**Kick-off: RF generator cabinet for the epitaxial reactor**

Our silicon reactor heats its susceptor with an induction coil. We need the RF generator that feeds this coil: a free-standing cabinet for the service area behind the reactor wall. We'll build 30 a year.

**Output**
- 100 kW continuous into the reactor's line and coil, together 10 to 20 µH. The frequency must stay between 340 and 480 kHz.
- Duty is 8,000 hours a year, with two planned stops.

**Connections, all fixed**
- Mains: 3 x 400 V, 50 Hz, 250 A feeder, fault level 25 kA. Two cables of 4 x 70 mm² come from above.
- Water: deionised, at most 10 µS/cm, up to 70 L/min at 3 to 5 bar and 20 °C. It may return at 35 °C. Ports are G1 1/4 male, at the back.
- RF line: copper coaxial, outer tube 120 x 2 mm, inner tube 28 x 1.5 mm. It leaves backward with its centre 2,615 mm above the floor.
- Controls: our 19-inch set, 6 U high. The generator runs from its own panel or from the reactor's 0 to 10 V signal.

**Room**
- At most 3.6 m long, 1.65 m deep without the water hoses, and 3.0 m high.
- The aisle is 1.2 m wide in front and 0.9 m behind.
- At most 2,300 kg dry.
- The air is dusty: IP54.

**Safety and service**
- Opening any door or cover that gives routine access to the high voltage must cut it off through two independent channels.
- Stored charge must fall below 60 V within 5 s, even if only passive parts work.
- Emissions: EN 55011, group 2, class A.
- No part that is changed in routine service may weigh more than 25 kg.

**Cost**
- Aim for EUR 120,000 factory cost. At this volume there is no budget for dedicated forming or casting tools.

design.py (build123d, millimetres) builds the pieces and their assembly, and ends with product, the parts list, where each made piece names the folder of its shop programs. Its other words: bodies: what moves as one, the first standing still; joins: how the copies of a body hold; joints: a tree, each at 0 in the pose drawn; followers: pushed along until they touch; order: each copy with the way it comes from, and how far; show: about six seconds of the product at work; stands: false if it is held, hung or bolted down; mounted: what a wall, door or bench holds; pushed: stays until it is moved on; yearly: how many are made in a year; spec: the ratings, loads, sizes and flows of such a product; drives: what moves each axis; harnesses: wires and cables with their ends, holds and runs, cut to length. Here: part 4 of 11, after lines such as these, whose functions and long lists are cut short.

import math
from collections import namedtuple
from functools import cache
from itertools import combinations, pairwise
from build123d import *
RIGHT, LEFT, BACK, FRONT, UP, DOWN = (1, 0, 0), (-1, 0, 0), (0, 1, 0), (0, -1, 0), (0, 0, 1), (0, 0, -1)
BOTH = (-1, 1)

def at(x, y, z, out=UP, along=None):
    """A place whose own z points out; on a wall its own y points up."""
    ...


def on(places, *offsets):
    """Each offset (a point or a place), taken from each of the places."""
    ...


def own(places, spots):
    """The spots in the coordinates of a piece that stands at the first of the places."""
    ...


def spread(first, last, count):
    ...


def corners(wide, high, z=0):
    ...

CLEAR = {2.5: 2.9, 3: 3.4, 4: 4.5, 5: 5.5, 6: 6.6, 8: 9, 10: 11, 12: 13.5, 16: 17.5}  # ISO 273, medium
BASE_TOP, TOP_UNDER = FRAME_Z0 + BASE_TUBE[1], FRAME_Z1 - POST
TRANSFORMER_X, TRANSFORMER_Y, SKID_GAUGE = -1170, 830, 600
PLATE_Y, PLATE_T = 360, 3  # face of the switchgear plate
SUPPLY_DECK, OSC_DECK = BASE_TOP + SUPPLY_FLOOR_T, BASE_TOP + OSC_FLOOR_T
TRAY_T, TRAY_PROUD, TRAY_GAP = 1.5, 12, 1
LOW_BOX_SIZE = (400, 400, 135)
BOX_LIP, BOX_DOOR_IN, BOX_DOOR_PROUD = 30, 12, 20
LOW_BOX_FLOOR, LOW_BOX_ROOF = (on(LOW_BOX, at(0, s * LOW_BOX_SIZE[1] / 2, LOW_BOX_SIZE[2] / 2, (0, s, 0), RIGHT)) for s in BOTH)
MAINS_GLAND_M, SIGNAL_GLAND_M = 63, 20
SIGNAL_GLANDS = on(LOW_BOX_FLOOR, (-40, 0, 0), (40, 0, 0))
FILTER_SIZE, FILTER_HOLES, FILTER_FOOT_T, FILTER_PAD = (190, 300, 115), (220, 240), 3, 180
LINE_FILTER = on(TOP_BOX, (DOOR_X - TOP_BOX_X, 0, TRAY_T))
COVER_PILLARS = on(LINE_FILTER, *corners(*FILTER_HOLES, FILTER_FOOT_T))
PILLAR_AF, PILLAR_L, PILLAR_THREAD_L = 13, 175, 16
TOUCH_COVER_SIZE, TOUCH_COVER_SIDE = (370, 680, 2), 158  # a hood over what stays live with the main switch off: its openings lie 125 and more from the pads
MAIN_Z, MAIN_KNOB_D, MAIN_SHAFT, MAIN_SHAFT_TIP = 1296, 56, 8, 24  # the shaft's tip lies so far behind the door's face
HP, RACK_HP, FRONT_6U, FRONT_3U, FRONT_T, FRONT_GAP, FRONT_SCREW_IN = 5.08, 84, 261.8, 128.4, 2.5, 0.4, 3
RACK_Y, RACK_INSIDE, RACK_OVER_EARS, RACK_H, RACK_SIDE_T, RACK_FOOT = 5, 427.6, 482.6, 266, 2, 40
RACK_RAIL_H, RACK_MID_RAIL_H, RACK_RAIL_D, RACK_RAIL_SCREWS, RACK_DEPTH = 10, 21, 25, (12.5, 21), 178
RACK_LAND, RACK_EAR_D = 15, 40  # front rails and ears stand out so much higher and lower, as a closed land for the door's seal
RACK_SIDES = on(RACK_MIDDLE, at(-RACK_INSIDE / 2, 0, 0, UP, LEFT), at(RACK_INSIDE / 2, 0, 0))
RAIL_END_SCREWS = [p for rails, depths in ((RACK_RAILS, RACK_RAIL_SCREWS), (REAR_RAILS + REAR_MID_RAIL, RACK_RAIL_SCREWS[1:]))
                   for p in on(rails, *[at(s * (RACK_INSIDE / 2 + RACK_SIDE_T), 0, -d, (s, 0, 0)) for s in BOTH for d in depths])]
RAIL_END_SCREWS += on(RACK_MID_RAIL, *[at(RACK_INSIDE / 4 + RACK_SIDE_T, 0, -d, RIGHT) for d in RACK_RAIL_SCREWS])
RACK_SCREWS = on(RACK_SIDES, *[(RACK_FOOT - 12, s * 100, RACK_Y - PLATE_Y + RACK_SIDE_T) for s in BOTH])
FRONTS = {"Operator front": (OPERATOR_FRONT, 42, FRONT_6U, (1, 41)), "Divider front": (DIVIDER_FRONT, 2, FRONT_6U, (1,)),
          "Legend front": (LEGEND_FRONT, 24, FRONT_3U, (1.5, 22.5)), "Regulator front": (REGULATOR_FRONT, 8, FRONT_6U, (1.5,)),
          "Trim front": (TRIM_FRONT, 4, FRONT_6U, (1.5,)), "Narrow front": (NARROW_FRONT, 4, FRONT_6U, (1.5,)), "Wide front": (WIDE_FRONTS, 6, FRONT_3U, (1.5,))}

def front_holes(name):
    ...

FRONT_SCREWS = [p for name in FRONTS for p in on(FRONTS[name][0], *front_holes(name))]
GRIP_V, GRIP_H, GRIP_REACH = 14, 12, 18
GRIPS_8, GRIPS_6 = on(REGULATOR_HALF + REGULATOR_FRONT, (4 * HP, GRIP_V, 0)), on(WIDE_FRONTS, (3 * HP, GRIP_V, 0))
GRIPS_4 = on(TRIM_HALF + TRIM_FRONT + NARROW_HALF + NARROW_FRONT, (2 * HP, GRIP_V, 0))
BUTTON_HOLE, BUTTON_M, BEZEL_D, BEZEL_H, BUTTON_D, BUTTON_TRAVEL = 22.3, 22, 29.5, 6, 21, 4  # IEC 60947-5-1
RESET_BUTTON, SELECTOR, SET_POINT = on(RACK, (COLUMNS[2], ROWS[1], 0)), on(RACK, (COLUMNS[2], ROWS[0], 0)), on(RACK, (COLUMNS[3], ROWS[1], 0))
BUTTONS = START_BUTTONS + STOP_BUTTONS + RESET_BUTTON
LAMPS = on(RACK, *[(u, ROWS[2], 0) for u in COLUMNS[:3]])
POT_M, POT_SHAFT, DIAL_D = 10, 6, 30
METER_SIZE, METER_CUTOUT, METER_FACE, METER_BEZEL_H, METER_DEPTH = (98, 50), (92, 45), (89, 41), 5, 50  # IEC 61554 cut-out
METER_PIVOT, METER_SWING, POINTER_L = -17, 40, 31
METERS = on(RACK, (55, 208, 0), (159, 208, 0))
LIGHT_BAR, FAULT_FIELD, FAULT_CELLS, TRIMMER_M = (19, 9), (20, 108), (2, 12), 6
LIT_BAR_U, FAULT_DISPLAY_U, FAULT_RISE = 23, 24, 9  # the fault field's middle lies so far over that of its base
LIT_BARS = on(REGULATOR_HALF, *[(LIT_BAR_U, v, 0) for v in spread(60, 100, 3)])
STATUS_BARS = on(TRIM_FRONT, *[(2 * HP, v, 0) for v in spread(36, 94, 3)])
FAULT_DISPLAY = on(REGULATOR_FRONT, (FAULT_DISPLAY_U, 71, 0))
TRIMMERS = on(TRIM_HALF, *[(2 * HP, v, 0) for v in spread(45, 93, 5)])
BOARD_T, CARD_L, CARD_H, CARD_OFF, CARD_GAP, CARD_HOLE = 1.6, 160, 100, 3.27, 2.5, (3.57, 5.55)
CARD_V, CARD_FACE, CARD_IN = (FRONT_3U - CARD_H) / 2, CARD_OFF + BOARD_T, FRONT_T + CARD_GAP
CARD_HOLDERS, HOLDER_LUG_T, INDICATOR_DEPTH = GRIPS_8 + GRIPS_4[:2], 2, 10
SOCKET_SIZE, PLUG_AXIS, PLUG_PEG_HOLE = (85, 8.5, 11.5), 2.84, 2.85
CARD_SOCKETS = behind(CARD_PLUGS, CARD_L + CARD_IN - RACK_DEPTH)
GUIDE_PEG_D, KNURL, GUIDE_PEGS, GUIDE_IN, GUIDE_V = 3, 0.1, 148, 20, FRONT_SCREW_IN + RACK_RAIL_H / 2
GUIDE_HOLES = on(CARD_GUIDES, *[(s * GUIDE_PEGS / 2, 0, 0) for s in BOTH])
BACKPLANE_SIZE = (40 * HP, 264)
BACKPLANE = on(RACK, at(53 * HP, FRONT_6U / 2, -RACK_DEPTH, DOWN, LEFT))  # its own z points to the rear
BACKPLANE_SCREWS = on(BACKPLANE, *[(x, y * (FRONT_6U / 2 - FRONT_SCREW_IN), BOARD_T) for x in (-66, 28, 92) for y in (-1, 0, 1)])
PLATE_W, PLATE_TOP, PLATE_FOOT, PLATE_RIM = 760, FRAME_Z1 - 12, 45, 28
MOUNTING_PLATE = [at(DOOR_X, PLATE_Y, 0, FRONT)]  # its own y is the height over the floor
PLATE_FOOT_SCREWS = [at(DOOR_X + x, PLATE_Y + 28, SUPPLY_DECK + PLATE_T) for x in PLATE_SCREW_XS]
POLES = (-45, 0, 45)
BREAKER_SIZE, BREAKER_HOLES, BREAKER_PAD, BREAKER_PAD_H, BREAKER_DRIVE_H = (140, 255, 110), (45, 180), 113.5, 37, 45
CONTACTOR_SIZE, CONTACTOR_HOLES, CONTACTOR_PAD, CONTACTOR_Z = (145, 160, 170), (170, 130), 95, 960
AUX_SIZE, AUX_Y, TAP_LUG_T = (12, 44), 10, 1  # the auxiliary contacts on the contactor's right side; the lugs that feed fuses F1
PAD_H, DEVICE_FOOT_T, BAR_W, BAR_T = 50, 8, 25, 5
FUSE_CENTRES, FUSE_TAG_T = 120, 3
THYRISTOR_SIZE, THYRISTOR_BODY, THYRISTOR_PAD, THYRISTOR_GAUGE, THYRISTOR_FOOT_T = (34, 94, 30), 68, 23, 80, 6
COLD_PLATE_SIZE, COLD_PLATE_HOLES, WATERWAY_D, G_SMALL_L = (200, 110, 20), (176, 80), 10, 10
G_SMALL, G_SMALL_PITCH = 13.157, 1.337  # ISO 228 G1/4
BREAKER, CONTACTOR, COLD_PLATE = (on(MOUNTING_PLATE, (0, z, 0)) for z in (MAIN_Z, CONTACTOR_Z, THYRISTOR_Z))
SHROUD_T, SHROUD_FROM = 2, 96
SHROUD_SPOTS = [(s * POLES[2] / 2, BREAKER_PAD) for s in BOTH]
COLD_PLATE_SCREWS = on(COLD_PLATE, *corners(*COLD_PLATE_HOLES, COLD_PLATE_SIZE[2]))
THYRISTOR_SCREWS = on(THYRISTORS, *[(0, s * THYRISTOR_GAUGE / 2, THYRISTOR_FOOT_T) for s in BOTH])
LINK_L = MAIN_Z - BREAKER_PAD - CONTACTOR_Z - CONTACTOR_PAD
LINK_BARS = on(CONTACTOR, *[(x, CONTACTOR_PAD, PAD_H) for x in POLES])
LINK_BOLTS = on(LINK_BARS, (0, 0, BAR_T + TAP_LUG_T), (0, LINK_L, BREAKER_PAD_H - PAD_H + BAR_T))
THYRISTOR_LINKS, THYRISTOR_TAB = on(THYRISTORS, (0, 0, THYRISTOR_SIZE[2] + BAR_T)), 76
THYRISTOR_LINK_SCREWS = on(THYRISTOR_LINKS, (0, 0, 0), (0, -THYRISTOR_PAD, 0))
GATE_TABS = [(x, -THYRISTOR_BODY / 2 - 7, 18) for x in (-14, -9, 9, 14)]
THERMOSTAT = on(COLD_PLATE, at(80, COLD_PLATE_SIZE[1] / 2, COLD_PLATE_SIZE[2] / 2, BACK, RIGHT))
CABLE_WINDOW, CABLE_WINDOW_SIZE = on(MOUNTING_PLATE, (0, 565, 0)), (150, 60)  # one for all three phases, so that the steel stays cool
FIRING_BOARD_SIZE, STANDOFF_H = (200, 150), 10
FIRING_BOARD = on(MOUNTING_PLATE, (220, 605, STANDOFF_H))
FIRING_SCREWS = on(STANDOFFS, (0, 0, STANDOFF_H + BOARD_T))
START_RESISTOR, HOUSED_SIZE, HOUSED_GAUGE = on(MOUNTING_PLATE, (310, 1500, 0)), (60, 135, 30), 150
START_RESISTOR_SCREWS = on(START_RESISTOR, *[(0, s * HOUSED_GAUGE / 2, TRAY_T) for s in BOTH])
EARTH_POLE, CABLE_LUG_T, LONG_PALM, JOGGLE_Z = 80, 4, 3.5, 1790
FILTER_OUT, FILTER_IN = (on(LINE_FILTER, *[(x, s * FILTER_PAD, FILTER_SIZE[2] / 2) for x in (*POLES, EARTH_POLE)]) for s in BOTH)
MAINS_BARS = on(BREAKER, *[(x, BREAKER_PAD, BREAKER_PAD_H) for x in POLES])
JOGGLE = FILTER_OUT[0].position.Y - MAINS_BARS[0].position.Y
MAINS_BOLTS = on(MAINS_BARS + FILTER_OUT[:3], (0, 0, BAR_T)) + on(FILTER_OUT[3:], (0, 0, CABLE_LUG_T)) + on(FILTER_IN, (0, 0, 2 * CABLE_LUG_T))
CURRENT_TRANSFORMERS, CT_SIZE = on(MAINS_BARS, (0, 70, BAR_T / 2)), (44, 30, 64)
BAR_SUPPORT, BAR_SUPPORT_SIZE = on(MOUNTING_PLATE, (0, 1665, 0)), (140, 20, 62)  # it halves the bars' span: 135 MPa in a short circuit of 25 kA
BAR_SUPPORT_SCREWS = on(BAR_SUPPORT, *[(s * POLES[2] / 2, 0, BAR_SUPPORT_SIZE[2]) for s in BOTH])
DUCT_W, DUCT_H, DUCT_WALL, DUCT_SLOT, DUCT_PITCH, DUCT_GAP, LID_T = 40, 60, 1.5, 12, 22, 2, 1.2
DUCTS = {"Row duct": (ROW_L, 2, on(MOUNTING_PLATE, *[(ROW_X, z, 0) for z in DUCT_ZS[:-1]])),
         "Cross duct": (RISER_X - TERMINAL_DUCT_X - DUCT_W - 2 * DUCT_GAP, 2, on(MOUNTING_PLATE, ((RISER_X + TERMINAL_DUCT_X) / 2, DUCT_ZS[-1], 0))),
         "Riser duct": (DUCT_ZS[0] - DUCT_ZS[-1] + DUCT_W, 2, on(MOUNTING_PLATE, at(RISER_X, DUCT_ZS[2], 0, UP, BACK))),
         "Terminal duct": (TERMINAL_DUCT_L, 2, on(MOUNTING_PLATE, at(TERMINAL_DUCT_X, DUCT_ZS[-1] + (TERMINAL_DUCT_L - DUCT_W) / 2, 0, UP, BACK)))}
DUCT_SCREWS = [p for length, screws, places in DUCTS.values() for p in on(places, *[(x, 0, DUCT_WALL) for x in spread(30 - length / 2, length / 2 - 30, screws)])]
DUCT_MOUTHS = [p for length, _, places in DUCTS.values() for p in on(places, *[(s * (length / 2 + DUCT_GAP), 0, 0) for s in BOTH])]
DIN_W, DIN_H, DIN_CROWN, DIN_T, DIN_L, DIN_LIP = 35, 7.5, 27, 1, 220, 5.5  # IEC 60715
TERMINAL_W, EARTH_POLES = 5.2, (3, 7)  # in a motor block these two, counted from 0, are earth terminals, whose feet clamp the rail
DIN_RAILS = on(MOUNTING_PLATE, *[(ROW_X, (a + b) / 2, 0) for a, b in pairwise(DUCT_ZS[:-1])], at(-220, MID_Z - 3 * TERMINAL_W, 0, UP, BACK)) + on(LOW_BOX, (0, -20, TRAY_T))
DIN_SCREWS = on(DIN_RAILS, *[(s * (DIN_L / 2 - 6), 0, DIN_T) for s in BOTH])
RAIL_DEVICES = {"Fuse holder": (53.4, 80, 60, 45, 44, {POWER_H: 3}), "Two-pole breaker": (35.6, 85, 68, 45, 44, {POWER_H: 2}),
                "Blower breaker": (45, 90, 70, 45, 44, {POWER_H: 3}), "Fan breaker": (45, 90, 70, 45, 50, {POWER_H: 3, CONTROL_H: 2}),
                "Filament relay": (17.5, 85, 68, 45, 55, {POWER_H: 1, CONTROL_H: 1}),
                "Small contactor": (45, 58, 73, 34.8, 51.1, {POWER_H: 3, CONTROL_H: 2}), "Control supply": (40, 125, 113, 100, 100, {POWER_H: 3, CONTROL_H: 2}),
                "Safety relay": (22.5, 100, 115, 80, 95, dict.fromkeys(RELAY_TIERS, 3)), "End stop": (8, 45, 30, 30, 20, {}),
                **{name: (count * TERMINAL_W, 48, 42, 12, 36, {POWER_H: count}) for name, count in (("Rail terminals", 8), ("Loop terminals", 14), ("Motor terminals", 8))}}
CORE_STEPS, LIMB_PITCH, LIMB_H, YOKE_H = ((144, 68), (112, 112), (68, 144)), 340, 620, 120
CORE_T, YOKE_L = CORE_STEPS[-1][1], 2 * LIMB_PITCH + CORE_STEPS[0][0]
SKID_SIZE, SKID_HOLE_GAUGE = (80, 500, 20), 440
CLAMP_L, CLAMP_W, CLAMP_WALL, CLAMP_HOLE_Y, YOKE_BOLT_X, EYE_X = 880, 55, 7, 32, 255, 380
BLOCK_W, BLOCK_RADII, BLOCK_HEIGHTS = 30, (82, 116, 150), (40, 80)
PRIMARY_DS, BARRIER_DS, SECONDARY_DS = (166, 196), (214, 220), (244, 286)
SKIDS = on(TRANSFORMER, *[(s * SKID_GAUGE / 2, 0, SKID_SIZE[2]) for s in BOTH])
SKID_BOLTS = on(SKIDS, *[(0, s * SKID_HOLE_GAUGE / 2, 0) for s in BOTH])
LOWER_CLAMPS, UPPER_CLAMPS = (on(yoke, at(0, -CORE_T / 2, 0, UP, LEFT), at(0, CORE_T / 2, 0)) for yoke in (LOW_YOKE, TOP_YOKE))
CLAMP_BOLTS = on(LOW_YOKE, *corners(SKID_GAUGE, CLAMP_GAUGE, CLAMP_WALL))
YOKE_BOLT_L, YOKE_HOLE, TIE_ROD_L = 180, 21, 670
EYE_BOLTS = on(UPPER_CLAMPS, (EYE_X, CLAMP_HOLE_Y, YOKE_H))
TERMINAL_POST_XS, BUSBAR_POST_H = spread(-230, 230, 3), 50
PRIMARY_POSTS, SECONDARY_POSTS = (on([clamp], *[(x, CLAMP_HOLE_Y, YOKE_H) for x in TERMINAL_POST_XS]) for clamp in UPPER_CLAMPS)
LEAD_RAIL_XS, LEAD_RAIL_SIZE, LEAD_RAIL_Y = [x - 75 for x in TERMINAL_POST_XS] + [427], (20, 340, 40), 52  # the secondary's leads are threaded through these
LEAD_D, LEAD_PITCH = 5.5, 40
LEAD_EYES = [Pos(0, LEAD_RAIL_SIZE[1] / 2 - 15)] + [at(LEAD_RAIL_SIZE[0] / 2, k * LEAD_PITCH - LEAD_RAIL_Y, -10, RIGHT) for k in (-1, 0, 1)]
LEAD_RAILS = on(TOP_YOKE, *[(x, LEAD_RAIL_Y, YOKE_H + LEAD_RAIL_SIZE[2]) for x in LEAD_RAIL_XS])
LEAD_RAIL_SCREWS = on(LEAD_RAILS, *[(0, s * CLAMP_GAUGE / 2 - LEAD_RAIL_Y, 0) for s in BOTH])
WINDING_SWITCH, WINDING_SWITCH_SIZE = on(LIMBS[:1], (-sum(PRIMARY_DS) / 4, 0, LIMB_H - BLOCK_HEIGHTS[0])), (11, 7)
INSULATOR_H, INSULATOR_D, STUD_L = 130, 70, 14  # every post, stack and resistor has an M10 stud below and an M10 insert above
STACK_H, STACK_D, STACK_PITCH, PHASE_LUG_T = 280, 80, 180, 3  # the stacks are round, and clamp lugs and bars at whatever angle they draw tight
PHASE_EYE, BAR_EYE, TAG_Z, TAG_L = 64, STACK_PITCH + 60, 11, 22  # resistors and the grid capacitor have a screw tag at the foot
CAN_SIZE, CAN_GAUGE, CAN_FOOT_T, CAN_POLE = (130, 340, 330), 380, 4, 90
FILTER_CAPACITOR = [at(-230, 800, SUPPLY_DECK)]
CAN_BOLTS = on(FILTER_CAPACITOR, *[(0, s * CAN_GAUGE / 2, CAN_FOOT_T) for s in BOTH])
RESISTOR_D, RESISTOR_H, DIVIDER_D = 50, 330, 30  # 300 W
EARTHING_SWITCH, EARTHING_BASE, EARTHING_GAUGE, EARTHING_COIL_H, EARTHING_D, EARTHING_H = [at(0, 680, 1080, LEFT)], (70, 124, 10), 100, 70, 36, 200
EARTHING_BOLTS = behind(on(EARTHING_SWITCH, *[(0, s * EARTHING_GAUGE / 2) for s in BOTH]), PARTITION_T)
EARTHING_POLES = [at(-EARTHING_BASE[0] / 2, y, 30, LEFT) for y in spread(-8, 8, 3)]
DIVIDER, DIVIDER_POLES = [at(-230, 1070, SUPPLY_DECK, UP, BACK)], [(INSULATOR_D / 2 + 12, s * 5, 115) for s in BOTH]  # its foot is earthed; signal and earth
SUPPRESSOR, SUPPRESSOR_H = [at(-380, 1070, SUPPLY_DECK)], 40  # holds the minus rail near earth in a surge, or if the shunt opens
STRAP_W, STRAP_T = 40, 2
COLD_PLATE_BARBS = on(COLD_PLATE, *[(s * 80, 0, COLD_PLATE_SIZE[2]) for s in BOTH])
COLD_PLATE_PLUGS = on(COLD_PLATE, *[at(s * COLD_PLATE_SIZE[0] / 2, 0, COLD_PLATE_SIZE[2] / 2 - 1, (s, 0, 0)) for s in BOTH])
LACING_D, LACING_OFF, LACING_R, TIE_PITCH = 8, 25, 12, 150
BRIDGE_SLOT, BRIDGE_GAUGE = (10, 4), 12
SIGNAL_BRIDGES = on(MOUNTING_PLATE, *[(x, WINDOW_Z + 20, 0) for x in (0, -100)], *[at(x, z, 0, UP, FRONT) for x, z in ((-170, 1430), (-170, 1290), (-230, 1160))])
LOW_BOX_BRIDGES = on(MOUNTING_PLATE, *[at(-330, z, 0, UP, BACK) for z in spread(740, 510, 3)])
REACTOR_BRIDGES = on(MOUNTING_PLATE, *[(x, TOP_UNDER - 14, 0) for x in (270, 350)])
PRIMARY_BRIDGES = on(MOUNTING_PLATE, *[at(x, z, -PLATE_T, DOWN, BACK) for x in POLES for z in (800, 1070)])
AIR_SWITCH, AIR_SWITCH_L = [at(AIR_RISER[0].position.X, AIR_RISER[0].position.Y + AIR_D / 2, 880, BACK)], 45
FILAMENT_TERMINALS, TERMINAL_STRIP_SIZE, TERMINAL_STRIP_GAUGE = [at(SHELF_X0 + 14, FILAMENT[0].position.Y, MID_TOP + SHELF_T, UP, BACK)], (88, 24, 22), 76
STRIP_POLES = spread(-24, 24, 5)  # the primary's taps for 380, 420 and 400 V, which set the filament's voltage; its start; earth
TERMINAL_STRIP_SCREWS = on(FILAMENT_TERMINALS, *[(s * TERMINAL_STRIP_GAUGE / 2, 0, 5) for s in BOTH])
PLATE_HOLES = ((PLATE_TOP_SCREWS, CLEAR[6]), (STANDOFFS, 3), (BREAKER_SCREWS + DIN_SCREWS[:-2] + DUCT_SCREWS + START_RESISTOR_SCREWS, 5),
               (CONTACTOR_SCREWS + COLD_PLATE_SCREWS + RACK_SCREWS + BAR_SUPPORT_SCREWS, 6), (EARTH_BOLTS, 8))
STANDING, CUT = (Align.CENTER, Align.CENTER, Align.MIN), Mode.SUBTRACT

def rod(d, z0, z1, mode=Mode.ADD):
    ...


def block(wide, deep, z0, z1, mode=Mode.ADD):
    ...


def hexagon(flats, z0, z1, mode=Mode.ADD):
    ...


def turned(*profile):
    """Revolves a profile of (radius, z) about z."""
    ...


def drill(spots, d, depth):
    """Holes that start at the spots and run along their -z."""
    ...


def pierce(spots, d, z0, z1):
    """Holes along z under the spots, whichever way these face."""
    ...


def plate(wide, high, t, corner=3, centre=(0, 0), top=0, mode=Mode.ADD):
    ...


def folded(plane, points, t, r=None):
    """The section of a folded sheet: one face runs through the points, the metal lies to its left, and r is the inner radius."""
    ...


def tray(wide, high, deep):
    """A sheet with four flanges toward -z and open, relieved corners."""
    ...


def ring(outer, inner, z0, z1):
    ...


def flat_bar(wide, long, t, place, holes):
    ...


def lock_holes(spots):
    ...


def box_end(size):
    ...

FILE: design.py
def make_low_box_floor():
    with BuildPart() as end:
        box_end(LOW_BOX_SIZE)
        drill(own(LOW_BOX_FLOOR, SIGNAL_GLANDS), SIGNAL_GLAND_M + 0.5, TRAY_T)
    return end.part


def make_low_box_roof():
    with BuildPart() as end:
        box_end(LOW_BOX_SIZE)
    return end.part


def make_box_door(wide, place, locks):
    with BuildPart() as door:
        tray(wide, wide, BOX_DOOR_PROUD - TRAY_GAP)
        lock_holes(own(place, locks))
    return door.part


def make_gland(thread, flats, high, cable):
    with BuildPart() as gland:
        rod(thread, -9, 0)
        hexagon(flats, 0, 0.24 * high)
        rod(0.9 * flats, 0, high)
        fillet(gland.edges().sort_by(Axis.Z)[-1], 0.15 * high)
        hexagon(flats, 0.4 * high, 0.8 * high)
        rod(cable, -9, high, CUT)
    return gland.part


def make_line_filter():
    wide, high, deep = FILTER_SIZE
    with BuildPart() as case:
        plate(FILTER_HOLES[0] + 26, high, FILTER_FOOT_T, top=FILTER_FOOT_T)
        block(wide, high, 0, deep)
        with Locations(*[(x, 0, deep / 2) for x in (*POLES, EARTH_POLE)]):
            block(BAR_W, 2 * FILTER_PAD + 30, -2 * BAR_T, 0)
        drill(own(LINE_FILTER, FILTER_IN + FILTER_OUT), 10, 2 * BAR_T)
        drill(own(LINE_FILTER, COVER_PILLARS), CLEAR[8], FILTER_FOOT_T)
    return case.part


def make_cover_pillar():
    with BuildPart() as pillar:
        hexagon(PILLAR_AF, 0, PILLAR_L)
        rod(8, 0, PILLAR_THREAD_L, CUT)
        rod(6, PILLAR_L - PILLAR_THREAD_L, PILLAR_L, CUT)
    return pillar.part


def make_touch_cover():
    wide, high, t = TOUCH_COVER_SIZE
    with BuildPart() as cover:
        extrude(folded(Plane.XZ, [(wide / 2, -TOUCH_COVER_SIDE), (wide / 2, 0), (-wide / 2, 0), (-wide / 2, -TOUCH_COVER_SIDE)], t), high / 2, both=True)
        drill(corners(*FILTER_HOLES), CLEAR[6], t)
    return cover.part


# ---------------------------------------------------------------- Control rack
def make_rack_side():
    deep = PLATE_Y - RACK_Y
    with BuildPart() as side:
        extrude(folded(Plane.XZ, [((RACK_OVER_EARS - RACK_INSIDE) / 2, 0), (0, 0), (0, -deep), (RACK_FOOT, -deep)], RACK_SIDE_T), RACK_H / 2 + RACK_LAND, both=True)
        with GridLocations(0, RACK_H + 6 + RACK_LAND, 1, 2):
            block(2 * RACK_FOOT, RACK_LAND, -deep, -RACK_EAR_D, CUT)
        drill([(10, 0, 0)], 4, RACK_SIDE_T)
        drill([s for s in own(RACK_SIDES[1:], RAIL_END_SCREWS) if s.position.X > 0], CLEAR[4], RACK_SIDE_T)
        drill(own(RACK_SIDES, RACK_SCREWS[:2]), CLEAR[6], RACK_SIDE_T)
    return side.part


def make_rack_rail(places, length, high, land=0):
    """A land for the door's seal stands out above it or, if negative, below."""
    with BuildPart() as rail:
        with Locations((0, land / 2)):
            block(length, high + abs(land), -RACK_RAIL_D, 0)
        for place in places:
            for spots, d, depth in ((FRONT_SCREWS, 2.5, FRONT_T + 8), (BACKPLANE_SCREWS, 2.5, BOARD_T + 8), (RAIL_END_SCREWS, 4, RACK_SIDE_T + 10), (GUIDE_HOLES, GUIDE_PEG_D, high)):
                drill([s for s in own([place], spots) if abs(s.position.Y) < high and abs(s.position.Z) < 2 * RACK_RAIL_D], d, depth)
    return rail.part


def make_front(name):
    places, hp, high, _ = FRONTS[name]

    def mine(spots):
        return [s for s in own(places, spots) if 0 < s.position.X < hp * HP and 0 < s.position.Y < high]

    with BuildPart() as front:
        plate(hp * HP - FRONT_GAP, high, FRONT_T, 0.5, (hp * HP / 2, high / 2))
        drill(front_holes(name), CLEAR[2.5], FRONT_T)
        for spots, d in ((BUTTONS + LAMPS + SELECTOR, BUTTON_HOLE), (SET_POINT, POT_M + 0.3), (TRIMMERS, TRIMMER_M + 0.2), (GRIPS_8 + GRIPS_4 + GRIPS_6, CLEAR[2.5])):
            drill(mine(spots), d, FRONT_T)
        for spots, size in ((METERS, METER_CUTOUT), (LIT_BARS, LIGHT_BAR), (STATUS_BARS, LIGHT_BAR[::-1]), (on(FAULT_DISPLAY, (0, FAULT_RISE)), FAULT_FIELD)):
            for spot in mine(spots):
                with Locations(spot):
                    block(*size, -FRONT_T, 0, CUT)
    return front.part


def make_module_grip(hp):
    with BuildPart() as grip:
        with BuildSketch(Plane.YZ):
            Polygon((-4, 0), (4, 0), (4, GRIP_REACH - 6), (GRIP_H / 2, GRIP_REACH - 3), (GRIP_H / 2, GRIP_REACH), (-GRIP_H / 2, GRIP_REACH),
                    (-GRIP_H / 2, GRIP_REACH - 3), (-4, GRIP_REACH - 6), align=None)
        extrude(amount=hp * HP / 2 - FRONT_GAP, both=True)
        rod(2.5, 0, 8, CUT)
    return grip.part


def make_bezel():
    with BuildPart() as bezel:
        turned((0, 0), (BEZEL_D / 2, 0), (BEZEL_D / 2, 3), (BEZEL_D / 2 - 2.5, BEZEL_H), (0, BEZEL_H))
        rod(BUTTON_M, -16, 0)
        rod(BUTTON_D + 0.3, 0.5, BEZEL_H, CUT)
        rod(17.3, -6 - BUTTON_TRAVEL, 1, CUT)
    return bezel.part


def make_button_cap():
    with BuildPart() as cap:
        rod(BUTTON_D, 0.5 + BUTTON_TRAVEL, BEZEL_H + 0.5)
        fillet(cap.edges().sort_by(Axis.Z)[-1], 0.8)
        rod(17, -6, BEZEL_H)
    return cap.part


def make_lamp_lens():
    with BuildPart() as lens:
        rod(BUTTON_D + 0.3, 0.5, BEZEL_H + 1.5)
        fillet(lens.edges().sort_by(Axis.Z)[-1], 1.4)
    return lens.part


def make_selector_grip():
    with BuildPart() as grip:
        rod(BUTTON_D, 0.6, BEZEL_H + 1)
        rod(17, -6, 1)
        plate(6.5, 26, 13, 3, top=BEZEL_H + 13.5)
        with Locations((0, 6)):
            block(1.4, 11, BEZEL_H + 13, BEZEL_H + 14, CUT)  # pointer line
    return grip.part


def make_contact_block():
    with BuildPart() as contacts:
        rod(28, -16, -FRONT_T)  # ring nut
        plate(30, 40, 8, 2, top=-16)
        rod(BUTTON_M, -17, 0, CUT)
        with GridLocations(20, 0, 2, 1):
            block(9.6, 38, -50, -24)
        pierce(corners(20, 28), 6, -50, -47)  # terminal screws
    return contacts.part


def make_potentiometer():
    with BuildPart() as pot:
        rod(22, -FRONT_T - 19, -FRONT_T)
        rod(POT_M, -FRONT_T, 6)
        rod(POT_SHAFT + 0.1, -10, 6, CUT)
        with Locations(*[(0, -13, z) for z in (-7, -12, -17)]):
            Box(3, 6, 0.6)  # solder lugs
    return pot.part


def make_dial_collar():
    with BuildPart() as collar:
        turned((POT_M / 2, 0), (DIAL_D / 2, 0), (DIAL_D / 2, 5), (DIAL_D / 2 - 2, 7), (POT_M / 2, 7))
        with Locations(Rot(0, 0, -45) * Pos(DIAL_D / 2, 0, 0)):
            block(6, 5, 1, 5)  # brake lever
    return collar.part


def make_set_point_knob():
    with BuildPart() as knob:
        rod(DIAL_D - 5, 7.2, 23)
        with PolarLocations((DIAL_D - 5) / 2, 20):
            rod(1.6, 11, 23, CUT)
        rod(POT_SHAFT, -9.9, 8)
        rod(17, 22, 23, CUT)
    return knob.part


def make_dial_face():
    with BuildPart() as face:
        rod(17, 22, 23)
        block(13, 5, 22.6, 23, CUT)  # counter window
    return face.part


def make_meter_case():
    with BuildPart() as case:
        plate(*METER_SIZE, METER_BEZEL_H, 1.5, top=METER_BEZEL_H)
        block(METER_CUTOUT[0] - 0.4, METER_CUTOUT[1] - 0.4, -METER_DEPTH, 0)
        block(*METER_FACE, -1, METER_BEZEL_H, CUT)
        drill([(0, METER_PIVOT, 0)], 2.1, 8)
        with GridLocations(40, 0, 2, 1):
            rod(4, -METER_DEPTH - 10, -METER_DEPTH)  # terminal studs
    return case.part


def make_meter_scale():
    with BuildPart() as dial:
        block(*METER_FACE, -1, 0)
        drill([(0, METER_PIVOT, 0)], 3, 1)
        with BuildSketch():
            for k, angle in enumerate(spread(-METER_SWING, METER_SWING, 21)):
                with Locations((angle * 0.9, 10 - (angle / METER_SWING) ** 2 * 9)):
                    Rectangle(0.6, 3.5 if k % 5 else 6.5, rotation=-angle, align=(Align.CENTER, Align.MIN))
        extrude(amount=-0.3, mode=CUT)
    return dial.part


def make_meter_pointer():
    with BuildPart() as pointer:
        rod(6, 0.3, 1.8)
        rod(2, -7.9, 1)
        with Locations((0, POINTER_L / 2)):
            block(0.9, POINTER_L, 0.8, 1.4)
    return pointer.part


def make_meter_glass():
    with BuildPart() as glass:
        block(*METER_FACE, METER_BEZEL_H - 2, METER_BEZEL_H - 0.5)
    return glass.part


def make_meter_clamp():
    with BuildPart() as clamp:
        block(*METER_SIZE, -FRONT_T - 10, -FRONT_T)
        block(METER_CUTOUT[0] - 0.4, METER_CUTOUT[1] - 0.4, -FRONT_T - 10, 0, CUT)
    return clamp.part


def make_light_bar(size, cells, u, rise=0):
    """It stands u from the front's left edge, on an angled base that is soldered to the card."""
    wide, high = size[0] - 0.2, size[1] - 0.2
    with BuildPart() as bar:
        block(wide, high - 2 * rise, -FRONT_T - INDICATOR_DEPTH, -FRONT_T)
        with Locations(((CARD_FACE - u) / 2, 0)):
            block(u - CARD_FACE, min(high, 40), -FRONT_T - INDICATOR_DEPTH, -CARD_IN - 1)
        with Locations((0, rise)):
            block(wide, high, -FRONT_T, 1)
            if cells[0] > 1:
                with GridLocations(wide / cells[0], 0, cells[0] - 1, 1):
                    block(0.4, high, 0.6, 1, CUT)
            if cells[1] > 1:
                with GridLocations(0, high / cells[1], 1, cells[1] - 1):
                    block(wide, 0.4, 0.6, 1, CUT)
    return bar.part


def make_trimmer():
    with BuildPart() as trimmer:
        block(2 * (2 * HP - CARD_FACE), 10, -FRONT_T - INDICATOR_DEPTH, -FRONT_T)
        rod(TRIMMER_M, -FRONT_T, 5)
    return trimmer.part


def make_trimmer_cap():
    with BuildPart() as cap:
        rod(9, 0, 8)
        fillet(cap.edges().sort_by(Axis.Z)[-1], 1.5)
        rod(TRIMMER_M, 0, 6, CUT)
    return cap.part


def make_card():
    with BuildPart() as card:
        Box(CARD_L, CARD_H, BOARD_T, align=Align.MIN)
        pierce([CARD_HOLE], 2.7, 0, BOARD_T)
        pierce([(CARD_L - 2.76, y) for y in (CARD_HOLE[1], CARD_H - CARD_HOLE[1])], PLUG_PEG_HOLE, 0, BOARD_T)
    return card.part


def make_card_holder(hp):
    face = CARD_FACE - hp * HP / 2
    with BuildPart() as holder:
        plate(4 - face, 13, HOLDER_LUG_T, 0.5, ((face + 4) / 2, 2.5), -FRONT_T)
        plate(9, 6, 9.5, 0.5, (face + 4.5, 6), -FRONT_T)
        rod(CLEAR[2.5], -FRONT_T - HOLDER_LUG_T, 0, CUT)
        drill([at(face, CARD_V + CARD_HOLE[1] - GRIP_V, -CARD_IN - CARD_HOLE[0], LEFT)], 2.5, 9)
    return holder.part


def make_card_plug():
    long, wide, _ = SOCKET_SIZE
    with BuildPart() as plug:  # DIN 41612 type C; its pins and board locks are left out
        block(long + 2.5, wide + 2.6, 0, 10)
        with Locations((0, 3 - PLUG_AXIS)):
            block(94, 6, -11.5, 1)
        block(long + 0.2, wide + 0.2, 1, 10, CUT)
    return plug.part


def make_card_socket():
    long, wide, high = SOCKET_SIZE
    with BuildPart() as socket:
        block(long, wide, 0, high)
        chamfer(socket.edges().group_by(Axis.Z)[-1], 0.5)
        block(95, wide + 2, 0, 2.9)
    return socket.part


def make_card_guide():
    floor = CARD_V - GUIDE_V - 0.15
    with BuildPart() as guide:
        block(GUIDE_PEGS + 10, 6, 0, floor + 2)
        block(GUIDE_PEGS + 10, BOARD_T + 0.4, floor, floor + 2, CUT)
        with GridLocations(GUIDE_PEGS, 0, 2, 1):
            rod(GUIDE_PEG_D + KNURL, -5, 0)
    return guide.part


def make_backplane():
    with BuildPart() as board:
        block(*BACKPLANE_SIZE, 0, BOARD_T)
        drill(own(BACKPLANE, BACKPLANE_SCREWS), 2.7, BOARD_T)
        pierce(own(BACKPLANE, on(CARD_SOCKETS, *[(s * 45, 0.3, 0) for s in BOTH])), PLUG_PEG_HOLE, 0, BOARD_T)
    return board.part


# ---------------------------------------------------------------- Switchgear
def make_mounting_plate():
    half, rim_z0, rim_z1 = PLATE_W / 2, SUPPLY_DECK + 30, TOP_UNDER - 10
    with BuildPart() as sheet:
        extrude(folded(Plane.YZ, [(PLATE_TOP, 0), (SUPPLY_DECK, 0), (SUPPLY_DECK, -PLATE_FOOT)], PLATE_T), half - 4 * PLATE_T, both=True)
        extrude(folded(Plane.XZ.offset(-rim_z1), [(half, -PLATE_RIM), (half, 0), (-half, 0), (-half, -PLATE_RIM)], PLATE_T), rim_z1 - rim_z0)
        for spots, d in PLATE_HOLES:
            pierce(own(MOUNTING_PLATE, spots), d, -PLATE_T, 0)
        drill(own(MOUNTING_PLATE, PLATE_FOOT_SCREWS), CLEAR[6], PLATE_T)
        plate(*CABLE_WINDOW_SIZE, PLATE_T, 20, own(MOUNTING_PLATE, CABLE_WINDOW)[0].position, mode=CUT)
        for bridge in own(MOUNTING_PLATE, SIGNAL_BRIDGES + LOW_BOX_BRIDGES + REACTOR_BRIDGES + PRIMARY_BRIDGES):
            with BuildSketch(bridge):
                with GridLocations(0, BRIDGE_GAUGE, 1, 2):
                    SlotOverall(*BRIDGE_SLOT)
            extrude(amount=-PLATE_T, mode=CUT)
    return sheet.part


def make_main_breaker():
    wide, high, deep = BREAKER_SIZE
    with BuildPart() as case:
        block(wide, high, 0, deep)
        plate(wide - 20, 130, BREAKER_DRIVE_H, 6, top=deep + BREAKER_DRIVE_H)  # rotary drive
        drill([(0, 0, deep + BREAKER_DRIVE_H)], 24.2, 30)
        with GridLocations(POLES[2], high, 3, 2):
            block(32, 56, BREAKER_PAD_H, deep, CUT)
        drill([(x, s * BREAKER_PAD, BREAKER_PAD_H) for x in POLES for s in BOTH], 10, 20)
        pierce(corners(*BREAKER_HOLES), 5.4, 0, deep)
        pierce(corners(*BREAKER_HOLES), 10, deep - 18, deep)
        pierce(SHROUD_SPOTS, 4, deep - 12, deep)
    return case.part


def make_terminal_shroud():
    """It shuts the breaker's incoming pockets at the front, and at the top down to the coated bars."""
    wide, high, deep = BREAKER_SIZE
    with BuildPart() as shroud:
        with BuildSketch(Plane.YZ):
            Polygon((SHROUD_FROM, deep), (high / 2, deep), (high / 2, BREAKER_PAD_H + BAR_T + 1), (high / 2 + SHROUD_T, BREAKER_PAD_H + BAR_T + 1),
                    (high / 2 + SHROUD_T, deep + SHROUD_T), (SHROUD_FROM, deep + SHROUD_T), align=None)
        extrude(amount=wide / 2, both=True)
        pierce(SHROUD_SPOTS, CLEAR[4], deep, deep + SHROUD_T)
    return shroud.part


def make_bar_support():
    """A comb that stands over the three mains bars."""
    wide, thick, high = BAR_SUPPORT_SIZE
    with BuildPart() as comb:
        with BuildSketch(Plane.XZ):
            Rectangle(wide, high, align=(Align.CENTER, Align.MIN))
            with GridLocations(POLES[2], 0, 3, 1):
                RectangleRounded(BAR_W + 0.6, 2 * (BREAKER_PAD_H + BAR_T + 5), 4.5, mode=CUT)
        extrude(amount=thick / 2, both=True)
        drill(own(BAR_SUPPORT, BAR_SUPPORT_SCREWS), CLEAR[6], high)
    return comb.part


def make_breaker_shaft():
    top = BREAKER_SIZE[2] + BREAKER_DRIVE_H
    with BuildPart() as shaft:
        rod(24, top - 29.9, top + 15)
        block(MAIN_SHAFT, MAIN_SHAFT, top, PLATE_Y + TRAY_PROUD - MAIN_SHAFT_TIP)
    return shaft.part


def make_main_contactor():
    wide, high, deep = CONTACTOR_SIZE
    with BuildPart() as case:
        plate(CONTACTOR_HOLES[0] + 18, high, DEVICE_FOOT_T, 4, top=DEVICE_FOOT_T)
        block(wide, high, 0, deep - 25)
        block(wide - 10, high - 50, 0, deep)
        with Locations(((wide + AUX_SIZE[0]) / 2, AUX_Y + AUX_SIZE[1] / 2)):
            block(*AUX_SIZE, 30, 90)
        with GridLocations(POLES[2], 0, 3, 1):
            block(28, 2 * CONTACTOR_PAD + 26, PAD_H - 24, PAD_H)
        drill([(x, CONTACTOR_PAD, PAD_H) for x in POLES], 10, 20)
        drill([(x, -CONTACTOR_PAD, PAD_H) for x in POLES], 8, 20)
        pierce(corners(*CONTACTOR_HOLES), CLEAR[6], 0, DEVICE_FOOT_T)
    return case.part


def make_link_bar():
    drop = BREAKER_PAD_H - PAD_H
    with BuildPart() as bar:
        extrude(folded(Plane.YZ, [(-13, 0), (40, 0), (80, drop), (LINK_L + 13, drop)], BAR_T, 6), BAR_W / 2, both=True)
        drill(own(LINK_BARS, LINK_BOLTS[:2]), CLEAR[10], BAR_T + TAP_LUG_T)
    return bar.part


def make_fuse():
    with BuildPart() as fuse:
        plate(BAR_W, FUSE_CENTRES + 20, FUSE_TAG_T, top=FUSE_TAG_T)
        block(40, 56, -20, 23)
        pierce([(0, s * FUSE_CENTRES / 2) for s in BOTH], CLEAR[8], 0, FUSE_TAG_T)
    return fuse.part


def make_thyristor_module():
    wide, long, high = THYRISTOR_SIZE
    with BuildPart() as module:
        plate(wide, long, THYRISTOR_FOOT_T, 4, top=THYRISTOR_FOOT_T)
        block(wide, THYRISTOR_BODY, 0, high - 3)
        with Locations(*GATE_TABS):
            Box(0.8, 8, 2.8, align=(Align.CENTER, Align.MIN, Align.CENTER))
        with GridLocations(0, THYRISTOR_PAD, 1, 3):
            block(22, 17, 0, high)
            rod(6, high - 16, high, CUT)
        pierce([(0, s * THYRISTOR_GAUGE / 2) for s in BOTH], CLEAR[6], 0, THYRISTOR_FOOT_T)
    return module.part


def make_cold_plate():
    long, wide, t = COLD_PLATE_SIZE
    with BuildPart() as sink:
        block(long, wide, 0, t)
        drill(own(COLD_PLATE, COLD_PLATE_PLUGS[:1]), WATERWAY_D, long)
        drill(own(COLD_PLATE, COLD_PLATE_PLUGS + COLD_PLATE_BARBS), G_SMALL, G_SMALL_L)
        drill(own(COLD_PLATE, COLD_PLATE_SCREWS), CLEAR[6], t)
        pierce(own(COLD_PLATE, THYRISTOR_SCREWS), 6, 0, t)
        drill(own(COLD_PLATE, THERMOSTAT), 4, 8)
    return sink.part


def make_cold_plate_plug():
    with BuildPart() as plug:
        rod(G_SMALL, -8, 0)
        rod(17, 0, 3)
        hexagon(6, -4, 3, CUT)
    return plug.part


def make_device_rail():
    with BuildPart() as rail:
        with BuildSketch(Plane.YZ):
            with Locations((0, DIN_H - DIN_T / 2)):
                Rectangle(DIN_W, DIN_T)
            Rectangle(DIN_CROWN, DIN_H, align=(Align.CENTER, Align.MIN))
            with Locations((0, DIN_T)):
                Rectangle(DIN_CROWN - 2 * DIN_T, DIN_H, align=(Align.CENTER, Align.MIN), mode=CUT)
        extrude(amount=DIN_L / 2, both=True)
        drill(own(DIN_RAILS, DIN_SCREWS[:2]), CLEAR[5], DIN_T)
    return rail.part


def pole_spots(name, side, height):
    wide, high, *_, poles = RAIL_DEVICES[name]
    return [at((k + 0.5) * wide / poles[height] - wide / 2, side * high / 2, height, (0, side, 0)) for k in range(poles[height])]


def make_rail_device(name):
    wide, high, deep, nose, shoulder, poles = RAIL_DEVICES[name]
    with BuildPart() as case:
        block(wide, high, 0, DIN_LIP + shoulder)
        block(wide, nose, 0, DIN_LIP + deep)
        block(wide, DIN_W - 3, 0, DIN_LIP, CUT)
        block(wide, DIN_W + 0.2, DIN_LIP - DIN_T - 0.2, DIN_LIP, CUT)
        for height, count in poles.items():
            drill([spot for side in BOTH for spot in pole_spots(name, side, height)], min(0.75 * wide / count, 8), 10)  # wire entries
        if name == "Motor terminals":
            with Locations(*[((k + 0.5) * TERMINAL_W - wide / 2, s * (DIN_W / 2 - 1)) for k in EARTH_POLES for s in BOTH]):
                block(TERMINAL_W, 4, 1, DIN_LIP - DIN_T)  # jaws of the earth feet
        if "breaker" in name:
            block(wide - 8, 8, DIN_LIP + deep, DIN_LIP + deep + 9)  # toggle
    return case.part


def make_mains_bar():
    top, joggle = own(MAINS_BARS, FILTER_OUT)[0].position.Y, JOGGLE_Z - MAIN_Z - BREAKER_PAD
    with BuildPart() as bar:
        extrude(folded(Plane.YZ, [(-13, 0), (joggle, 0), (joggle + JOGGLE, -JOGGLE), (top + 13, -JOGGLE)], BAR_T, 6), BAR_W / 2, both=True)
        drill(own(MAINS_BARS, MAINS_BOLTS[:6:3]), CLEAR[10], BAR_T)
    return bar.part


def make_current_transformer():
    wide, thick, high = CT_SIZE
    with BuildPart() as case:
        Box(*CT_SIZE)
        fillet(case.edges().filter_by(Axis.Y), 5)
        Box(BAR_W + 5.5, thick, BAR_T + 5.5, mode=CUT)
        Box(10, thick, 2 * BAR_T + 2)  # clamping pads
        Box(BAR_W, thick, BAR_T, mode=CUT)
    return case.part


def make_thyristor_link():
    with BuildPart() as link:
        plate(BAR_W, THYRISTOR_TAB + 22, BAR_T, 3, (0, -THYRISTOR_TAB / 2 - 2))
        drill(own(THYRISTOR_LINKS, THYRISTOR_LINK_SCREWS[:2]), CLEAR[6], BAR_T)
        drill([(0, -THYRISTOR_TAB)], CLEAR[10], BAR_T)
    return link.part

def make_thermostat():
    with BuildPart() as thermostat:
        rod(4, -6, 0)
        hexagon(16, 0, 4)
        rod(15, 4, 14)
        with GridLocations(10, 0, 2, 1):
            block(0.8, 4.8, 14, 21)
    return thermostat.part


def make_firing_board():
    with BuildPart() as board:
        block(*FIRING_BOARD_SIZE, 0, BOARD_T)
        drill(own(FIRING_BOARD, FIRING_SCREWS), 3.2, BOARD_T)
    return board.part


def make_standoff():
    with BuildPart() as standoff:
        hexagon(5.5, 0, STANDOFF_H)
        rod(3, -6, 0)
        rod(3, STANDOFF_H - 6, STANDOFF_H, CUT)
    return standoff.part


def make_housed_resistor():
    wide, long, high = HOUSED_SIZE
    with BuildPart() as resistor:
        plate(wide - 10, HOUSED_GAUGE + 15, TRAY_T, top=TRAY_T)
        block(wide, long, 0, high)
        with GridLocations(8, 0, 6, 1):
            block(3, long, high - 2, high, CUT)
        drill(own(START_RESISTOR, START_RESISTOR_SCREWS), CLEAR[5], TRAY_T)
    return resistor.part


# ---------------------------------------------------------------- What holds the wiring
def duct_slots(length):
    count = int(length // DUCT_PITCH)
    return [(k - (count - 1) / 2) * DUCT_PITCH for k in range(count)]


def make_duct(name):
    length, _, places = DUCTS[name]
    with BuildPart() as duct:
        block(length, DUCT_W, 0, DUCT_H)
        block(length, DUCT_W - 2 * DUCT_WALL, DUCT_WALL, DUCT_H, CUT)
        with GridLocations(0, DUCT_W, 1, 2):
            block(length, 1, DUCT_H - 6, DUCT_H - 4, CUT)  # for the lid's barbs
        with Locations(*[(x, 0) for x in duct_slots(length)]):
            block(DUCT_SLOT, DUCT_W, 8, DUCT_H, CUT)
        with Locations(*own(places, DUCT_MOUTHS)):
            block(2 * DUCT_GAP, DUCT_W - 6, 8, DUCT_H, CUT)  # fingers are broken out where another duct joins
        drill(own(places, DUCT_SCREWS), CLEAR[5], DUCT_WALL)
    return duct.part


def make_duct_lid(name):
    length = DUCTS[name][0]
    with BuildPart() as lid:
        block(length, DUCT_W + 2 * LID_T, DUCT_H - 5.8, DUCT_H + LID_T)
        block(length, DUCT_W, DUCT_H - 4, DUCT_H, CUT)
        block(length, DUCT_W - 1, 0, DUCT_H, CUT)
    return lid.part


def lacing_corners(length):
    return [(s * length / 2, 0, z) for s, z in ((-1, 0), (-1, LACING_OFF), (1, LACING_OFF), (1, 0))]


def make_lacing_bar(length):
    with BuildPart() as bar:
        with BuildLine() as path:
            FilletPolyline(*lacing_corners(length), radius=LACING_R)
        with BuildSketch(Pos(-length / 2, 0)):
            Circle(LACING_D / 2)
        sweep(path=path.wire())
    return bar.part


def make_earth_stud():
    with BuildPart() as stud:
        rod(18, 0, 1)  # the lug's bare seat
        rod(8, 1, 20)
    return stud.part


def make_edge_trim(wide, high, corner, t):
    with BuildPart() as trim:
        plate(wide + 12, high + 12, t + 4, corner + 6, top=2)
        plate(wide + 14, high + 14, t, corner, mode=CUT)
        plate(wide, high, t, corner)
        plate(wide - 4, high - 4, t + 4, corner - 2, top=2, mode=CUT)
    return trim.part


def make_air_switch():
    with BuildPart() as switch:
        rod(G_SMALL, -6, 0)
        hexagon(17, 0, 8)
        rod(58, 8, 28)
        rod(36, 28, AIR_SWITCH_L)
    return switch.part


def make_terminal_strip():
    long, wide, high = TERMINAL_STRIP_SIZE
    with BuildPart() as strip:
        plate(long, wide, 5, top=5)
        block(long - 24, wide, 0, high)
        drill([at(x, wide / 2, high / 2, BACK) for x in STRIP_POLES], 5, wide)
        drill(own(FILAMENT_TERMINALS, TERMINAL_STRIP_SCREWS), CLEAR[4], 5)
    return strip.part


# ---------------------------------------------------------------- Anode transformer
def make_transformer_skid():
    return flat_bar(*SKID_SIZE, SKIDS, ((SKID_BOLTS[:2], CLEAR[12]), (CLAMP_BOLTS[:2], 12)))


def make_core_limb():
    with BuildPart() as limb:  # its sheets' laps into the yokes are left out
        for wide, thick in CORE_STEPS:
            block(wide, thick, 0, LIMB_H)
    return limb.part


def make_core_yoke():
    with BuildPart() as yoke:
        block(YOKE_L, CORE_T, 0, YOKE_H)
        drill([at(s * YOKE_BOLT_X, -CORE_T / 2, YOKE_H / 2, FRONT) for s in BOTH], YOKE_HOLE, CORE_T)
    return yoke.part


def make_bolt_sleeve(bore, outside, length, flange_d, flange_t):
    with BuildPart() as sleeve:
        rod(outside, -length, 0)
        rod(flange_d, 0, flange_t)
        rod(bore, -length, flange_t, CUT)
    return sleeve.part


def make_core_clamp(upper):
    low, high = (0, CLAMP_WALL), (YOKE_H - CLAMP_WALL, YOKE_H)
    with BuildPart() as clamp:
        with BuildSketch(Plane.YZ):
            Rectangle(CLAMP_W, YOKE_H, align=Align.MIN)
            with Locations((CLAMP_WALL, CLAMP_WALL)):
                Rectangle(CLAMP_W, YOKE_H - 2 * CLAMP_WALL, align=Align.MIN, mode=CUT)
        extrude(amount=CLAMP_L / 2, both=True)
        for s, d in zip(BOTH, (CLEAR[16], YOKE_HOLE)):
            drill([at(s * YOKE_BOLT_X, 0, YOKE_H / 2, FRONT)], d, CLAMP_WALL)
        pierce([(s * LIMB_PITCH / 2, CLAMP_HOLE_Y) for s in BOTH], CLEAR[12], *(low if upper else high))
        if upper:
            pierce(own(UPPER_CLAMPS, EYE_BOLTS[:1]), CLEAR[16], *high)
            pierce(own(UPPER_CLAMPS, PRIMARY_POSTS), 10, *high)
            pierce([(s * x, CLAMP_HOLE_Y) for s in BOTH for x in LEAD_RAIL_XS], 6, *high)
        else:
            pierce([(s * SKID_GAUGE / 2, CLAMP_HOLE_Y) for s in BOTH], CLEAR[12], *low)
    return clamp.part


def make_lead_rail():
    with BuildPart() as rail:
        add(flat_bar(*LEAD_RAIL_SIZE, LEAD_RAILS, [(LEAD_RAIL_SCREWS[:2], CLEAR[6])]))
        drill(LEAD_EYES, LEAD_D, LEAD_RAIL_SIZE[2])
    return rail.part


def make_winding_switch():
    d, high = WINDING_SWITCH_SIZE
    with BuildPart() as switch:
        rod(d, 0, high)
        fillet(switch.edges().sort_by(Axis.Z)[-1], 1)
    return switch.part


def make_coil_block():
    (inner, step, outer), (low, high) = BLOCK_RADII, BLOCK_HEIGHTS
    with BuildPart() as spacer:
        with BuildSketch(Plane.XZ):
            Polygon((inner, 0), (outer, 0), (outer, high), (step, high), (step, low), (inner, low), align=None)
        extrude(amount=BLOCK_W / 2, both=True)
    return spacer.part


def make_primary_winding():
    return ring(*PRIMARY_DS[::-1], BLOCK_HEIGHTS[0], LIMB_H - BLOCK_HEIGHTS[0])


def make_winding_barrier():
    return ring(*BARRIER_DS[::-1], BLOCK_HEIGHTS[0], LIMB_H - BLOCK_HEIGHTS[0])


def make_secondary_winding():
    return ring(*SECONDARY_DS[::-1], BLOCK_HEIGHTS[1], LIMB_H - BLOCK_HEIGHTS[1])


def stud_and_insert(high):
    rod(10, -STUD_L, 0)
    rod(10, high - 20, high, CUT)


def make_busbar_insulator():
    with BuildPart() as post:
        rod(40, 0, BUSBAR_POST_H)
        hexagon(44, 15, BUSBAR_POST_H - 15)
        stud_and_insert(BUSBAR_POST_H)
    return post.part


# ---------------------------------------------------------------- Rectifier and filter
def sheds(core_d, shed_d, z0, z1, count):
    pitch = (z1 - z0) / count
    ribs = [(d / 2, z0 + (k + f) * pitch) for k in range(count) for d, f in ((core_d, 0.2), (shed_d, 0.3), (shed_d, 0.45), (core_d, 0.85))]
    turned((0, z0), (core_d / 2, z0), *ribs, (core_d / 2, z1), (0, z1))


def make_post_insulator():
    with BuildPart() as post:
        rod(44, 0, INSULATOR_H)
        sheds(44, INSULATOR_D, 15, INSULATOR_H - 15, 4)
        stud_and_insert(INSULATOR_H)
    return post.part


def make_diode_stack():
    with BuildPart() as stack:
        rod(40, 0, STACK_H)
        with Locations(*[(0, 0, z) for z in spread(30, STACK_H - 30, 12)]):
            Cylinder(STACK_D / 2, 2)  # cooling fins
        stud_and_insert(STACK_H)
    return stack.part


def make_rectifier_bar():
    with BuildPart() as bar:
        plate(STRAP_W, 2 * BAR_EYE + STRAP_W, BAR_T, 19)
        drill([(0, y) for y in (-BAR_EYE, -STACK_PITCH, 0, STACK_PITCH, BAR_EYE)], CLEAR[10], BAR_T)
    return bar.part


def make_phase_lug():
    with BuildPart() as lug:
        plate(PHASE_EYE + STRAP_W, STRAP_W, PHASE_LUG_T, 19, (-PHASE_EYE / 2, 0))
        drill([(0, 0), (-PHASE_EYE, 0)], CLEAR[10], PHASE_LUG_T)
    return lug.part


def make_filter_capacitor():
    wide, long, high = CAN_SIZE
    with BuildPart() as can:
        plate(wide, long, high, 12, top=high)
        plate(wide - 20, CAN_GAUGE + 30, CAN_FOOT_T, top=CAN_FOOT_T)
        with Locations((0, -CAN_POLE, high), (0, CAN_POLE, high)):
            add(make_post_insulator())  # bushings
        drill(own(FILTER_CAPACITOR, CAN_BOLTS), CLEAR[8], CAN_FOOT_T)
    return can.part


def foot_tag(d):
    with Locations((d / 2 + TAG_L / 2 - 2, 0, TAG_Z)):
        Box(TAG_L + 4, 16, 4)
        rod(9, 0, 6)


def make_tube_resistor(d=RESISTOR_D, high=RESISTOR_H):
    with BuildPart() as resistor:
        rod(d, 0, high)
        rod(d + 4, 0, 22)
        rod(d + 4, high - 22, high)
        stud_and_insert(high)
        foot_tag(d)
    return resistor.part


def make_grid_stopper():
    with BuildPart() as stopper:
        add(make_tube_resistor())
        with Locations(*[(0, 0, z) for z in spread(40, RESISTOR_H - 40, 14)]):
            Cylinder(RESISTOR_D / 2 + 4, 4)  # the turns of its coil, as rings
    return stopper.part


def make_meter_divider():
    top, (reach, _, pole_z) = INSULATOR_H + RESISTOR_H, DIVIDER_POLES[0]
    with BuildPart() as divider:
        rod(INSULATOR_D, 0, INSULATOR_H)  # earthed foot, with the arrester
        rod(DIVIDER_D, 0, top)
        rod(DIVIDER_D + 4, top - 22, top)
        stud_and_insert(top)
        with Locations((reach / 2, 0, pole_z)):
            Box(reach, 22, 16)
        drill([at(*pole, RIGHT) for pole in DIVIDER_POLES], 4, 8)
    return divider.part


def make_suppressor():
    with BuildPart() as diode:
        rod(8, -10, 0)
        hexagon(19, 0, 7)
        rod(16, 7, 22)
        block(12, 3, 22, SUPPRESSOR_H)
    return diode.part


def make_earthing_switch():
    wide, long, foot = EARTHING_BASE
    with BuildPart() as switch:
        plate(wide, long, foot, 8, top=foot)
        plate(wide, wide, EARTHING_COIL_H, 8, top=EARTHING_COIL_H)  # coil, spring and auxiliary contact
        rod(EARTHING_D, 0, EARTHING_H)
        sheds(EARTHING_D, 56, EARTHING_COIL_H + 20, EARTHING_H - 15, 5)
        with Locations(at(0, 0, EARTHING_COIL_H, UP, FRONT), *[at(0, 0, EARTHING_H - TAG_Z - 2, UP, way) for way in (RIGHT, LEFT)]):
            foot_tag(EARTHING_D)  # one on the earthed side, two on the live cap
        pierce(own(EARTHING_SWITCH, EARTHING_BOLTS), 8, 0, foot)
        drill(EARTHING_POLES, 4, 10)
    return switch.part
